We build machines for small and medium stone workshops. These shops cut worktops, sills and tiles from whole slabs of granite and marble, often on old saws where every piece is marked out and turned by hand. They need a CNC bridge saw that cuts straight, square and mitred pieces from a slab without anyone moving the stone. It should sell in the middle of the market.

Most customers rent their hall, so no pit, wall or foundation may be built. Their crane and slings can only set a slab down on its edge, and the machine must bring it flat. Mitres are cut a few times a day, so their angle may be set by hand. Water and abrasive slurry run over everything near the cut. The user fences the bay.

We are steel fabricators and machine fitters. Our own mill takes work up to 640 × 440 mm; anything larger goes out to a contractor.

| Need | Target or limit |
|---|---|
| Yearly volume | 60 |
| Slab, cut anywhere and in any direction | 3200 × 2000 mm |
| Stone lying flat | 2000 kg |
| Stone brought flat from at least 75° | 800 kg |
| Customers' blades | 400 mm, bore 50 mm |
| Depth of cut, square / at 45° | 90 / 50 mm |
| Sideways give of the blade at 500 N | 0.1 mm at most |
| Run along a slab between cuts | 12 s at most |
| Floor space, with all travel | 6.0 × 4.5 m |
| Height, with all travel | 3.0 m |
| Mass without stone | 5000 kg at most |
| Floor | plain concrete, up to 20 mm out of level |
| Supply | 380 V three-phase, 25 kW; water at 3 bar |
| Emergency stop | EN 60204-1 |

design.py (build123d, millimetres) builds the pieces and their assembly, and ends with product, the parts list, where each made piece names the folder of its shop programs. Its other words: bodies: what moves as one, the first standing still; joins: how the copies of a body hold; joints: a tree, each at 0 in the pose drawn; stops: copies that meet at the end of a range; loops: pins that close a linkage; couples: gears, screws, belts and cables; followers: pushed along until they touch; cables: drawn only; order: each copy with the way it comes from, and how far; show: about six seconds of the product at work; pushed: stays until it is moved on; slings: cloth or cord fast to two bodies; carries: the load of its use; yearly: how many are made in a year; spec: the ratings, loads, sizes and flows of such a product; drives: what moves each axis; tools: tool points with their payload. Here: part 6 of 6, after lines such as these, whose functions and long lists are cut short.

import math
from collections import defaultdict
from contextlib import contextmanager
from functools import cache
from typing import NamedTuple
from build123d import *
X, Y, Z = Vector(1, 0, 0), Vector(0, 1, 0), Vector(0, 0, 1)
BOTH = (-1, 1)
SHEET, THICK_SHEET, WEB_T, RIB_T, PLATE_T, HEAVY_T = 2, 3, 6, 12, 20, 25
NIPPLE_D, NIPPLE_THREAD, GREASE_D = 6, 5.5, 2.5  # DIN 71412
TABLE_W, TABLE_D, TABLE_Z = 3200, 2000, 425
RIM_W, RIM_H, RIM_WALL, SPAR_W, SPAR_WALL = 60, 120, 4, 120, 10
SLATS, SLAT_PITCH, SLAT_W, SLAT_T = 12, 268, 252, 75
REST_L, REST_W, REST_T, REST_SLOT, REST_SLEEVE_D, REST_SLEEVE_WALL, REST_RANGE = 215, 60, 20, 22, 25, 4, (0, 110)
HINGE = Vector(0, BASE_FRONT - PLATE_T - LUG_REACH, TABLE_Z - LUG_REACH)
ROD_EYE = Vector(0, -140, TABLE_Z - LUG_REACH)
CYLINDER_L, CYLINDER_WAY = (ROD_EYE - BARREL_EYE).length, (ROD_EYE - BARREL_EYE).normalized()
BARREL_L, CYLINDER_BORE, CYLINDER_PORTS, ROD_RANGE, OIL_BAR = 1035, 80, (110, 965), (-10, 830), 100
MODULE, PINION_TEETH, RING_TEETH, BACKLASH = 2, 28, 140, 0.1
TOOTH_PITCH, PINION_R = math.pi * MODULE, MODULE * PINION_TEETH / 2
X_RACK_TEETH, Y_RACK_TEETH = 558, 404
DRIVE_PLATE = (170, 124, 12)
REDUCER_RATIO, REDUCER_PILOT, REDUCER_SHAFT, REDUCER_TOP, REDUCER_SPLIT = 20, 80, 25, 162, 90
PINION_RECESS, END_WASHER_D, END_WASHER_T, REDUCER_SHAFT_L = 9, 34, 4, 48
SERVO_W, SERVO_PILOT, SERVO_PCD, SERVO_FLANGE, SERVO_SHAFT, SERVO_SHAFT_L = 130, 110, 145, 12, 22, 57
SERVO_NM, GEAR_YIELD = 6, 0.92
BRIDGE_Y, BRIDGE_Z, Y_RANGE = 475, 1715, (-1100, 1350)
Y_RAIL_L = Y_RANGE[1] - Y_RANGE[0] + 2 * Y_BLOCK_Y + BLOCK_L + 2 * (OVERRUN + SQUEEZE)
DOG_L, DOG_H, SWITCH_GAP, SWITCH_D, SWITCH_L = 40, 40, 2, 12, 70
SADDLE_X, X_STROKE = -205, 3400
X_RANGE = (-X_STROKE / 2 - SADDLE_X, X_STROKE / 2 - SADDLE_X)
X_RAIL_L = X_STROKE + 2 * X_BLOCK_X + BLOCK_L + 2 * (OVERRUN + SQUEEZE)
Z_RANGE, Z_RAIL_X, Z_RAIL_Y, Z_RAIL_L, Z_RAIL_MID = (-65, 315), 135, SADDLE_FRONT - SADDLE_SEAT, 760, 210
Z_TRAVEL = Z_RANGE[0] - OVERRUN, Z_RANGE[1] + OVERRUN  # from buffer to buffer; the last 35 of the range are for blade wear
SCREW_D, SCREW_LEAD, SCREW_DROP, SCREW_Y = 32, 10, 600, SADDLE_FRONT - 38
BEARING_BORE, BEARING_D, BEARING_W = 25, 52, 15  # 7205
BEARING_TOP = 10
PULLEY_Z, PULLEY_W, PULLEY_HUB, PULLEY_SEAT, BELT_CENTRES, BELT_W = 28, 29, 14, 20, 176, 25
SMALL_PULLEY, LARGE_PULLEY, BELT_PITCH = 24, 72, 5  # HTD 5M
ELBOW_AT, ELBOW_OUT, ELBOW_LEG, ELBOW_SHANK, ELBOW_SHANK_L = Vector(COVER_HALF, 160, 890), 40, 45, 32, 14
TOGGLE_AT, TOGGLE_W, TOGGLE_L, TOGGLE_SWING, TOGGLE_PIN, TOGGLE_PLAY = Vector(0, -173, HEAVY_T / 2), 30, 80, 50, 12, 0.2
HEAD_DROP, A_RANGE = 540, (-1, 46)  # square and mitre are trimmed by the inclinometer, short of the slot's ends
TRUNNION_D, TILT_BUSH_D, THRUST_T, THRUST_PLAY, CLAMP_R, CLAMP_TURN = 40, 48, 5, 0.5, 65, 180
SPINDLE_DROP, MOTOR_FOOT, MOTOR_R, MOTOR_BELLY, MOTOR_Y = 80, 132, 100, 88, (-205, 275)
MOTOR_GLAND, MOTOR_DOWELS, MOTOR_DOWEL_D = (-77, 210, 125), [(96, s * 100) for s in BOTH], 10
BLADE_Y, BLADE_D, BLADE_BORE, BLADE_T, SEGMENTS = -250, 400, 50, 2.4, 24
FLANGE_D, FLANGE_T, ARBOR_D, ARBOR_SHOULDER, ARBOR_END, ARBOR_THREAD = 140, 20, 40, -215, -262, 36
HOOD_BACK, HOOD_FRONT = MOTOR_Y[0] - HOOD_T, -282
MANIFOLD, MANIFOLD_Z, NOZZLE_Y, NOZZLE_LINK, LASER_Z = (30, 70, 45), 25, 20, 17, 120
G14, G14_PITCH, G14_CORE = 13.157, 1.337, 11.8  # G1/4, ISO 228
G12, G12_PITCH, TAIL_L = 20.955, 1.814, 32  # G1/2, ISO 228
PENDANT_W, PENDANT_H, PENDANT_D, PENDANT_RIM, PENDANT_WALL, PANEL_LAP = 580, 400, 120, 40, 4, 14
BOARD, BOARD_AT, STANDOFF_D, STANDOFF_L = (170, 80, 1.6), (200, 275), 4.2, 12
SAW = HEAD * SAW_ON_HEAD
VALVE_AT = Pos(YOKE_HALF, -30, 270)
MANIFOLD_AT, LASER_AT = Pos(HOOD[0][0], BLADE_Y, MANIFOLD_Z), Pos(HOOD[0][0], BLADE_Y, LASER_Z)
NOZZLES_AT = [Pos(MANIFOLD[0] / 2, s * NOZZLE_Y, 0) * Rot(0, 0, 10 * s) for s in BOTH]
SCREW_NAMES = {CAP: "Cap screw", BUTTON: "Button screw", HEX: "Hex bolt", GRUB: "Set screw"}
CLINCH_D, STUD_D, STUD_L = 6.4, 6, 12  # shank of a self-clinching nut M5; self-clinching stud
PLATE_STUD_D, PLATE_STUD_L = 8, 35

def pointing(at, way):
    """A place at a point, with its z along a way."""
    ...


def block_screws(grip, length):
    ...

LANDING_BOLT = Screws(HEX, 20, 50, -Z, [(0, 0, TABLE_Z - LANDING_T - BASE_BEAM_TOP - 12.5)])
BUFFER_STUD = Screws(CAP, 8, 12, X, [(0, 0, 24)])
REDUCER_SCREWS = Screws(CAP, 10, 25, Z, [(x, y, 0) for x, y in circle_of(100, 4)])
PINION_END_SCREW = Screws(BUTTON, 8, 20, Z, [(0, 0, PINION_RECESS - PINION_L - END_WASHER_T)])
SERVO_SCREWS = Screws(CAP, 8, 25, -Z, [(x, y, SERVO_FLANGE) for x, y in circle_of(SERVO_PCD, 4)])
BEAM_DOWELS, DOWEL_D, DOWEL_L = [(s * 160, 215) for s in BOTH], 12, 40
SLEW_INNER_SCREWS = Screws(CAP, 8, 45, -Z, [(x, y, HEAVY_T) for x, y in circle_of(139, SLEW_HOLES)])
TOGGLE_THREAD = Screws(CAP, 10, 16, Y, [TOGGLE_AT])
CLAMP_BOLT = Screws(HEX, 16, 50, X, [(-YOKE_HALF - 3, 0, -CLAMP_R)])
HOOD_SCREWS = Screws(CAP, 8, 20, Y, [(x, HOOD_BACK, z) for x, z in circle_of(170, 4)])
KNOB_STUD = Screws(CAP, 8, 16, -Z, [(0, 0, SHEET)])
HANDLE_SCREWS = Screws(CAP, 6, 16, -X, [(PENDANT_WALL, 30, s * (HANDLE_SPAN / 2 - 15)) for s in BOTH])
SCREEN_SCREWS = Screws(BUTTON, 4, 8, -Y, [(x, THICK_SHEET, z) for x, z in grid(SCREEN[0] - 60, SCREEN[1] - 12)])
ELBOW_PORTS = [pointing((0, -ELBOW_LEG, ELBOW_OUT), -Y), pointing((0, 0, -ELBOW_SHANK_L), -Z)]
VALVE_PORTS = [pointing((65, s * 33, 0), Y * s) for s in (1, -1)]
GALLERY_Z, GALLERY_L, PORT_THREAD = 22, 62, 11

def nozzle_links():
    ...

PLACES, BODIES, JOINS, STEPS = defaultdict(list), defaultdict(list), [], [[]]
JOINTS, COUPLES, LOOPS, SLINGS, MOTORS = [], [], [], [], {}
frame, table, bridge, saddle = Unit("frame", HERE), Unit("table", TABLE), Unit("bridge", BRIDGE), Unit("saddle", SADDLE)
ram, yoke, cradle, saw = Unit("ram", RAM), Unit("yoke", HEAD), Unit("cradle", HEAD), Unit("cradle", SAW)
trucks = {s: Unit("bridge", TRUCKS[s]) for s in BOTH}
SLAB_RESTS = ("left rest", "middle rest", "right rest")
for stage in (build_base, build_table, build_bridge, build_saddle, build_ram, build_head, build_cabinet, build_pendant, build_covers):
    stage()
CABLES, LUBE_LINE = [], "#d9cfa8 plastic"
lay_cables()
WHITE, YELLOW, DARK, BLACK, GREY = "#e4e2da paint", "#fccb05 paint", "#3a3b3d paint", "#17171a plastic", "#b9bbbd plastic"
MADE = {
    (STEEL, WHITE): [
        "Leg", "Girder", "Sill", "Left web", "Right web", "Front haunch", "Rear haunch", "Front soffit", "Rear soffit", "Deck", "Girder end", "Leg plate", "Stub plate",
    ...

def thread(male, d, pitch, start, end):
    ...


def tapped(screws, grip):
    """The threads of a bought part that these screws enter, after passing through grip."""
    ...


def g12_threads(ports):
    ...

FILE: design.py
def bought(name, material, finish, grams, *threads):
    return {"bought": name, "material": material, "finish": finish, "grams": grams, **({"threads": list(threads)} if threads else {})}


SERVO = "AC servo motor 130 frame, 380 V 1.5 kW, 6 N m, 2500 rpm, 17-bit multi-turn absolute encoder"
BRAKE_SERVO = SERVO + ", 24 V holding brake"
REDUCER = "planetary reducer size 120, 20:1, backlash 7 arcmin, keyed shafts, tapped shaft end"
BALL_SCREW = "ball screw 32 x 10 with flanged nut, ends machined"
BEARING = "angular contact ball bearing 7205 B 2RS"
SLEWING_RING = "sealed crossed roller bearing RU178X, 115 x 240 x 28, inner ring tapped"
WORM_BOX = "worm gearbox size 050, 60:1, self-locking"
SAW_MOTOR = "slim permanent-magnet saw motor 380 V 15 kW, 1450 rpm, flat belly, IP65, with thermistor"
CYLINDER = f"hydraulic cylinder {CYLINDER_BORE}/45 x {ROD_RANGE[1] - ROD_RANGE[0]}, 160 bar, with load-holding valve, adjustable end cushions 50 long and sealed bronze-bushed eyes"
TOUCH_PANEL = "touch panel 10 inch, 24 V 10 W"
DOOR_HINGE = "enclosure hinge 80, opens 180 degrees"
BELLOWS = "pleated way cover of coated fabric"
BOUGHT = {
    "Folding bellows X left": bought(f"{BELLOWS}, 420 x 305, left", "fabric", "#141416 plastic", 4000),
    "Folding bellows X right": bought(f"{BELLOWS}, 420 x 305, right", "fabric", "#141416 plastic", 4000),
    "Folding bellows Y front": bought(f"{BELLOWS}, 286 x 120, front", "fabric", "#141416 plastic", 2200),
    "Folding bellows Y rear": bought(f"{BELLOWS}, 286 x 120, rear", "fabric", "#141416 plastic", 2200),
    "Levelling foot": bought("levelling foot M20, pad 80, 20 kN", "steel", "zinc steel", 700, thread(True, 20, 2.5, Z * 90, Z * 16)),
    "Cylinder barrel": bought(CYLINDER, "steel", DARK, 21000),
    "Cylinder rod": bought(CYLINDER, "steel", "chrome", 15500),
    "Hydraulic pack": bought("hydraulic power pack 380 V 2.2 kW, 100 bar, 12 l/min, with 24 V 4/3 valve and lowering throttle", "steel", "#5d6a75 paint", 55000),
    "X rail": bought(f"profile guide rail size 30 x {X_RAIL_L}, hardened and ground", "steel", "steel", round(4.5 * X_RAIL_L)),
    "Y rail": bought(f"profile guide rail size 30 x {Y_RAIL_L}, hardened and ground", "steel", "steel", round(4.5 * Y_RAIL_L)),
    "Z rail": bought(f"profile guide rail size 30 x {Z_RAIL_L}, hardened and ground", "steel", "steel", round(4.5 * Z_RAIL_L)),
    "Guide block": bought("flanged linear ball bearing block size 30, preloaded", "steel", "steel", 1100, *tapped(block_screws(0, 13), 0)),
    "X rack": bought(f"rack module 2, 24 x 24, {X_RACK_TEETH} teeth, hardened and ground", "steel", "steel", 14200),
    "Y rack": bought(f"rack module 2, 24 x 24, {Y_RACK_TEETH} teeth, hardened and ground", "steel", "steel", 10300),
    "Buffer": bought("rubber buffer 30 x 25 with M8 stud", "rubber NR", "black rubber", 35, thread(True, 8, 1.25, Z * 0, Z * BUFFER_STUD.length)),
    "End buffer": bought("rubber crane buffer 40 x 32 with M8 stud, 57 J", "rubber NR", "black rubber", 70, thread(True, 8, 1.25, Z * 0, Z * BUFFER_STUD.length)),
    "Grease nipple": bought("grease nipple DIN 71412 A M6", "steel", "zinc steel", 4, thread(True, NIPPLE_D, 1, Z * 0, Z * -NIPPLE_THREAD)),
    "Shoulder screw": bought("shoulder screw ISO 7379 12 x 20, M10", "steel", "zinc steel", 45, thread(True, 10, 1.5, Z * 0, Z * -TOGGLE_THREAD.length)),
    "Inclinometer": bought("inclination sensor 24 V 1 W, 4 to 20 mA, 0.05 degrees, IP67", "aluminium", "aluminium", 110),
    "Proximity switch": bought("inductive proximity sensor M12, flush, range 4, 24 V PNP, IP67", "brass", "nickel", 40, thread(True, 12, 1, Z * 0, Z * (SWITCH_L - 8))),
    "Servo": bought(SERVO, "aluminium", "#1c1c1e paint", 8000),
    "Servo rotor": bought(SERVO, "steel", "steel", 900),
    "Brake servo": bought(BRAKE_SERVO, "aluminium", "#1c1c1e paint", 10300),
    "Brake servo rotor": bought(BRAKE_SERVO, "steel", "steel", 900),
    "Reducer": bought(REDUCER, "steel", DARK, 6200, *tapped(REDUCER_SCREWS, DRIVE_PLATE[2]), *tapped(SERVO_SCREWS.at(Pos(0, 0, REDUCER_TOP)), SERVO_FLANGE)),
    "Reducer output": bought(REDUCER, "steel", "steel", 1200, *tapped(PINION_END_SCREW, -REDUCER_SHAFT_L - PINION_END_SCREW.seats[0][2])),
    "Reducer input": bought(REDUCER, "steel", "steel", 600),
    "Ball screw": bought(BALL_SCREW, "steel", "steel", 3700, thread(True, BEARING_BORE, 1.5, Z * PULLEY_Z, Z * BEARING_TOP)),
    "Ball nut": bought(BALL_SCREW, "steel", "steel", 1000),
    "Bearing inner ring": bought(BEARING, "steel", "steel", 55),
    "Bearing outer ring": bought(BEARING, "steel", "steel", 80),
    "Locknut": bought("precision locknut M25x1.5", "steel", "blackened steel", 55, thread(False, BEARING_BORE, 1.5, Z * 0, Z * 12)),
    "Motor pulley": bought("timing pulley HTD 24-5M-25, bore 22 with keyway", "steel", "blackened steel", 250, thread(False, 5, 0.8, (20, 0, PULLEY_W + PULLEY_HUB / 2), (13, 0, PULLEY_W + PULLEY_HUB / 2))),
    "Screw pulley": bought("timing pulley HTD 72-5M-25, bore 20 with keyway", "aluminium", "aluminium", 780, thread(False, 5, 0.8, (20, 0, PULLEY_W + PULLEY_HUB / 2), (12, 0, PULLEY_W + PULLEY_HUB / 2))),
    "Toothed belt": bought("timing belt HTD 600-5M-25", "rubber CR", "black rubber", 60),
    "Oiler": bought("automatic oiler 24 V 20 W, 0.8 l", "PC", "#d9cfa8 plastic", 1500),
    "Sensor box": bought("sensor and actuator box, trunk and 4 x M12 sockets, 24 V, IP67", "PA6", BLACK, 150),
    "Chain end": bought("end bracket of a nylon energy chain 34 x 168", "PA6", BLACK, 180),
    "Cable entry": bought("split cable entry frame with grommets and strain relief, IP55", "PA6", BLACK, 120),
    "Hose elbow": bought("bulkhead elbow G1/2, 10 bar, shank M32", "PA6", BLACK, 100, thread(True, ELBOW_SHANK, 1.5, Z * 0, Z * -ELBOW_SHANK_L), *g12_threads(ELBOW_PORTS)),
    "Elbow nut": bought("lock nut M32x1.5", "PA6", BLACK, 5, thread(False, ELBOW_SHANK, 1.5, Z * 0, Z * 7)),
    "Slewing inner ring": bought(SLEWING_RING, "steel", "steel", 3000, *tapped(SLEW_INNER_SCREWS, HEAVY_T)),
    "Slewing outer ring": bought(SLEWING_RING, "steel", "steel", 3900),
    "Tilt key": bought("parallel key DIN 6885 A 8 x 7 x 50", "steel", "steel", 21),
    "Worm box": bought(WORM_BOX, "aluminium", DARK, 2300),
    "Worm box output": bought(WORM_BOX, "steel", "steel", 950),
    "Worm box input": bought(WORM_BOX, "steel", "steel", 300),
    "Handwheel": bought("disc handwheel 100 with handle, bore 14", "aluminium", "#17171a paint", 300, thread(False, 6, 1, (15, 0, 9), (7, 0, 9))),
    "Water valve": bought("solenoid water valve G1/2, 24 V 8 W, with foot", "brass", BLACK, 650, *g12_threads(VALVE_PORTS)),
    "Saw motor": bought(SAW_MOTOR, "cast iron", "#4a4d52 paint", 78000, *tapped(HOOD_SCREWS, MOTOR_Y[0] - HOOD_BACK)),
    "Saw rotor": bought(SAW_MOTOR, "steel", "steel", 7000, thread(True, ARBOR_THREAD, 2, Z * (36 - ARBOR_END), Z * -ARBOR_END)),
    "Blade": bought("diamond saw blade 400 x 3.2 x 50, 24 segments", "steel", "steel", 2300),
    "Arbor nut": bought("collar nut M36x2, left hand", "steel", "zinc steel", 330, thread(False, ARBOR_THREAD, 2, Z * 0, Z * 24)),
    "Star knob": bought("star knob 40 with stainless stud M8x16", "PA6", BLACK, 30, thread(True, 8, 1.25, Z * 0, Z * -KNOB_STUD.length)),
    "Hose tail": bought("hose tail G1/4 x 10 with crimp ferrule", "brass", "brass", 60, thread(True, G14, G14_PITCH, Z * 0, Z * -9)),
    "Large hose tail": bought("hose tail G1/2 x 10 with crimp ferrule", "brass", "brass", 90, thread(True, G12, G12_PITCH, Z * 0, Z * -11)),
    "Nozzle": bought("jointed coolant hose G1/4 with nozzle", "acetal (POM)", "#2b3350 plastic", 30, thread(True, G14, G14_PITCH, Z * 0, Z * 9)),
    "Line laser": bought("line laser 24 V 30 mW, IP67, in its bracket", "aluminium", "#17171a paint", 140),
    "Pendant handle": bought("bar handle 270, tapped M6", "aluminium", "aluminium", 230, *tapped(HANDLE_SCREWS, PENDANT_WALL)),
    "Touch panel": bought(TOUCH_PANEL, "ABS", "#55586a plastic", 850, *tapped(SCREEN_SCREWS, THICK_SHEET)),
    "Touch panel face": bought(TOUCH_PANEL, "PC", "#4cc8f0 plastic", 50),  # the screen comes bonded into the panel
    "Push button": bought("push button 22, 24 V, IP65", "PA6", "#2a1512 plastic", 30, thread(True, 22, 1, Z * 0, Z * -16)),
    "Stop button": bought("emergency stop button 22, head 60, two break contacts", "PA6", "#9c1410 plastic", 70, thread(True, 22, 1, Z * 0, Z * -16)),
    "Button nut": bought("ring nut M22x1", "PA6", BLACK, 2, thread(False, 22, 1, Z * 0, Z * 5)),
    "Door hinge": bought(DOOR_HINGE, "zinc", "#17171a paint", 150),
    "Door hinge leaf": bought(DOOR_HINGE, "zinc", "#17171a paint", 115),
    "Isolator": bought("enclosed main switch 400 V 63 A, 3 poles, padlockable, IP65, with gland and back seal", "PC", GREY, 900),
    "Branch breaker": bought("circuit breaker 400 V 16 A, 3 poles", "PA6", GREY, 380),
    "Inverter breaker": bought("circuit breaker 400 V 40 A, 3 poles", "PA6", GREY, 380),
    "Braking resistor": bought("braking resistor 40 ohm, 4 kJ a stop, aluminium-clad", "aluminium", "aluminium", 700),
    "Servo drive": bought("servo drive 380 V 1.5 kW, 5.4 A, 14 A peak, safe torque off", "PC", GREY, 2000),
    "Inverter": bought("inverter 380 V 15 kW, 32 A, safe torque off, with its own heat sink and fan", "PC", "#34373c plastic", 6500),
    "Motion controller": bought("CNC motion controller, 6 axes, 24 V 20 W", "steel", DARK, 1500),
    "Power supply": bought("power supply 380 V to 24 V 240 W, fused", "aluminium", "aluminium", 1000),
    "Safety relay": bought("two-channel safety relay 24 V, two instant and two delayed contacts 6 A", "PA6", "#e8c31a plastic", 350),
    "Main breaker": bought("circuit breaker 400 V 63 A, 3 poles", "PA6", GREY, 1100),
    "Contactor": bought("line contactor 400 V 65 A, coil 24 V", "PA6", GREY, 950),
    "Pump starter": bought("motor starter 400 V 6.3 A with overload relay, coil 24 V", "PA6", GREY, 700),
    "Terminal strip": bought("terminal strip on its rail, 400 V 76 A, with earth terminals", "PA6", GREY, 700),
    "Filter fan": bought("filter fan 24 V 40 W, 300 m3/h, IP55", "ABS", GREY, 1700),
    "Outlet filter": bought("outlet filter 260, IP55", "ABS", GREY, 450),
    "Edge grommet": bought("split rubber edge grommet 90 x 36", "rubber EPDM", "black rubber", 14),
    "Cable grommet": bought("split rubber boot grommet 115, clamps three leads", "rubber EPDM", "black rubber", 380),
    "Hanger grommet": bought("split rubber cable grommet 66, clamps three leads", "rubber EPDM", "black rubber", 55),
    "Lead grommet": bought("split rubber cable grommet 66, clamps four leads", "rubber EPDM", "black rubber", 70),
    "Hose grommet": bought("split rubber grommet 26, clamps a hose of 16", "rubber EPDM", "black rubber", 12),
    "Cable clamp": bought("self-adhesive cable clamp 6", "PA6", GREY, 2),
    "Clinch nut": {"bought": "CLINCH M5"},
    "Nut M20": {"bought": "ISO4032 M20"},
    "Switch nut": {"bought": "ISO4035 M12x1"},
    **{f"Lock nut M{d}": {"bought": f"ISO10511 M{d}"} for d in (4, 6, 8)},
    **{f"Washer M{d}": {"bought": f"ISO7089 M{d}"} for d in (6, 8, 10, 16)},
    "Plate stud": {"bought": f"STUD M{PLATE_STUD_D}x{PLATE_STUD_L}"},
    "Earth stud": {"bought": f"STUD M{STUD_D}x{STUD_L}"},
    "Dowel": {"bought": f"ISO2338 {DOWEL_D}x{DOWEL_L}"},
    "Motor dowel": {"bought": f"ISO2338 {MOTOR_DOWEL_D}x{DOWEL_L}"},
    "Standoff": {"bought": f"STANDOFF M3x{STANDOFF_L}"},
    **{name: {"bought": f"{kind} {name.split()[-1]}"} for kind, title in SCREW_NAMES.items() for name in PLACES if name.startswith(title)},
}

RACK_FORCE = round(SERVO_NM * REDUCER_RATIO * GEAR_YIELD / PINION_R * 1000, -1)
LIFT_FORCE = round(SERVO_NM * LARGE_PULLEY / SMALL_PULLEY * 0.87 * 2 * math.pi / SCREW_LEAD * 1000, -2)
SWIVEL_TORQUE = round(SERVO_NM * REDUCER_RATIO * GEAR_YIELD * RING_TEETH / PINION_TEETH * 0.97)
TIP_TORQUE = int(2 * math.pi / 4 * CYLINDER_BORE ** 2 * OIL_BAR / 10 * (ROD_EYE - HINGE).cross(CYLINDER_WAY).X / 1000)  # lying flat, where the lever is least
CLAMP_COPY = f"Hex bolt M{CLAMP_BOLT.d}x{CLAMP_BOLT.length}-1"
ON_SLATS, OVER_GAP = TABLE_Z + RIM_H + SLAT_T + BLADE_D / 2 - SAW.position.Z, 3 * SLAT_PITCH + BLADE_Y - SADDLE_X
WATER = {"of": "water", "bar": 3, "bore": 4}

product = {
    "name": "CNC bridge saw for stone",
    "yearly": 60,
    "pieces": {
        **{name: {"folder": name.lower().replace(" ", "_"), "material": material, "finish": finish} for (material, finish), names in MADE.items() for name in names},
        **BOUGHT,
    },
    "bodies": dict(BODIES),
    "joins": JOINS,  # welds are MAG fillets on plate and tube, and TIG seams on sheet; pipe threads are sealed with tape
    "joints": JOINTS,
    "loops": LOOPS,
    "couples": COUPLES,
    "slings": SLINGS,
    "stops": [{"joint": "A", "at": at, "between": [CLAMP_COPY, "Clamp cheek-1"]} for at in A_RANGE]
    + [{"joint": name, "at": at, "between": [f"Slab rest-{n}", f"Rest stop-{n}"]} for n, name in enumerate(SLAB_RESTS, 1) for at in REST_RANGE]
    + [{"joint": "swivel stop", "at": s * TOGGLE_SWING, "between": ["Stop toggle-1", "Ram foot-1"]} for s in BOTH]
    + [{"joint": "table tip", "at": 0, "between": ["Landing pad-1", f"Hex bolt M{LANDING_BOLT.d}x{LANDING_BOLT.length}-1"]},
       {"joint": "Z", "at": Z_TRAVEL[1], "between": ["Riser-1", "Buffer-1"]}, {"joint": "Z", "at": Z_TRAVEL[0], "between": ["Nut bracket-1", "Buffer-3"]}],
    "followers": [{"joint": "swivel stop", "between": ["Stop toggle-1", "Neck lid-1"], "pushed": True}],

    "drives": [
        {"joint": "Y", "by": MOTORS["right Y"], "rated": 2 * RACK_FORCE, "peak": 4 * RACK_FORCE, "speed": 250},  # rated for both Y motors, which run in step
        {"joint": "X", "by": MOTORS["X"], "rated": RACK_FORCE, "peak": 2 * RACK_FORCE, "speed": 330},
        {"joint": "Z", "by": MOTORS["Z"], "rated": LIFT_FORCE, "peak": 2 * LIFT_FORCE, "speed": 83, "brake": True},
        {"joint": "C", "by": MOTORS["C"], "rated": SWIVEL_TORQUE, "peak": 2 * SWIVEL_TORQUE, "speed": 60},
        {"joint": "spindle", "by": MOTORS["spindle"], "rated": 99, "peak": 150, "speed": 8700},
        # The throttle sets the lowering speed, and the cushions land the table at 50 mm a second.
        # Rated for both cylinders; the brake is their load-holding valves
        {"joint": "table tip", "by": MOTORS["table tip"], "rated": TIP_TORQUE, "peak": TIP_TORQUE, "speed": 2, "brake": True},
    ],
    "tools": [{"on": "Blade-1", "at": saw.point(0, BLADE_Y, 0), "payload_kg": 50}],
    "carries": [{"on": [f"Slat-{k + 1}" for k in range(SLATS)], "newtons": 19600}],  # lying flat; it tips with 800 kg
    # Rails
    #   380 V three-phase, 63 A: mains, isolator, main breaker, contactor and terminal strip, all in 16 mm2 (single cores, d 8)
    #   branches, tapped in 10 mm2 (single cores, d 7): 40 A for the inverter; 16 A twice for the servo drives, once for the pump, and once, ahead of the contactor, for the 24 V supply
    #   earth: mains to terminal strip, and on to gear plate, shell and frame in 16 mm2, to the inverter in 10 mm2, to the door in 6 mm2; each moving link by the earth core of the motor that it carries
    #   24 V, 10 A: controller, safety relay, relay board, pendant, fan, sensors, laser and oiler
    #   24 V safe, 5 A: the relay board's fuse F1, then both instant contacts of the safety relay; it is the only feed of the Z brake and of all valves
    # Loads
    #   saw motor, 30 A: inverter, screened 4 x 6 mm2 with thermistor pair (d 18); like all that passes the neck, it is rated for 180 degrees of twist a metre
    #   left Y, right Y, X, Z and C servos, 4 A, 12 A peak: a servo drive each, 4 x 1.5 mm2 (d 10), and an encoder cable (d 7)
    #   Z brake, 0.9 A: relay K1, a pair in the Z power cable; table up and down valves, 1.2 A each: K2 and K3; water valve, 0.35 A: K4
    #   pump motor, 5 A: its own 16 A breaker and the pump starter, 4 x 1.5 mm2 (d 10); fan, 1.7 A: power supply
    #   Y switches and table-down switch: controller inputs, own leads; X switch, both Z switches and oiler: the saddle's sensor box; X and Y have a dog at each end
    #   C switch: the ram's sensor box; inclinometer, line laser and water valve: the yoke's, which hangs on it (d 7)
    #   the head's trunk (d 8): steady 24 V from fuse F2, K4, return, and two signals, which the board passes on to the controller
    #   the controller reads the tilt, and raises the lower Z limit by what the blade has dropped (95 at 45 degrees)
    # Stop button, two channels to the safety relay (stop category 1)
    #   at once: 24 V safe is cut, so the Z brake closes and the valves shut; the controller is told, and ramps the axes and, on the braking resistor, the blade down
    #   after 1 s: the delayed contacts take the torque off all drives and drop the contactor
    "cables": CABLES,
    "order": STEPS[0],
    "show": [
        {"move": {"Z": 200, "X": X_RANGE[0], "Y": -400}, "seconds": 1.2},
        {"move": {"Z": ON_SLATS, "spindle": -360}, "seconds": 0.5},
        {"move": {"X": 1800, "spindle": -2160}, "seconds": 2, "steady": True},
        {"move": {"Z": 200, "spindle": -2340}, "seconds": 0.3},
        {"move": {"X": OVER_GAP, "Y": Y_RANGE[0], "C": 90}, "seconds": 1},
        {"move": {"Z": ON_SLATS - 5, "spindle": -2520}, "seconds": 0.5},
        {"move": {"Y": 1150, "spindle": -3600}, "seconds": 1.2, "steady": True},
        {"move": {"Z": 200, "spindle": -3780}, "seconds": 0.3},
        {"move": {"Z": Z_RANGE[1], "Y": Y_RANGE[1], "X": 0, "tilt clamp": CLAMP_TURN, **dict.fromkeys(SLAB_RESTS, REST_RANGE[1])}, "seconds": 0.8},
        {"move": {"A": 45, "table tip": 80}, "seconds": 1.5},
        {"move": {"A": 0, "table tip": 0, "C": 0}, "seconds": 1.2},
        {"move": {"tilt clamp": 0, **dict.fromkeys(SLAB_RESTS, 0)}, "seconds": 0.4},
    ],
    "spec": {
        "grams": 4000000,
        "volts": 380,
        "watts": 25000,
        "flows": [{**WATER, "in": saw.at(MANIFOLD_AT).point(MANIFOLD[0] / 2, MANIFOLD[1] / 2 + 25, GALLERY_Z),
                   "out": saw.at(MANIFOLD_AT * nozzle * [*nozzle_links()][-1]).point(0, 0, 8)} for nozzle in NOZZLES_AT]
        + [{**WATER, **{end: unit.at(port).point(0, 0, TAIL_L - 4) for end, port in zip(("in", "out"), ports)}}
           for unit, ports in ((ram.at(pointing(ELBOW_AT, X)), ELBOW_PORTS), (yoke.at(VALVE_AT), VALVE_PORTS))],
    },
}
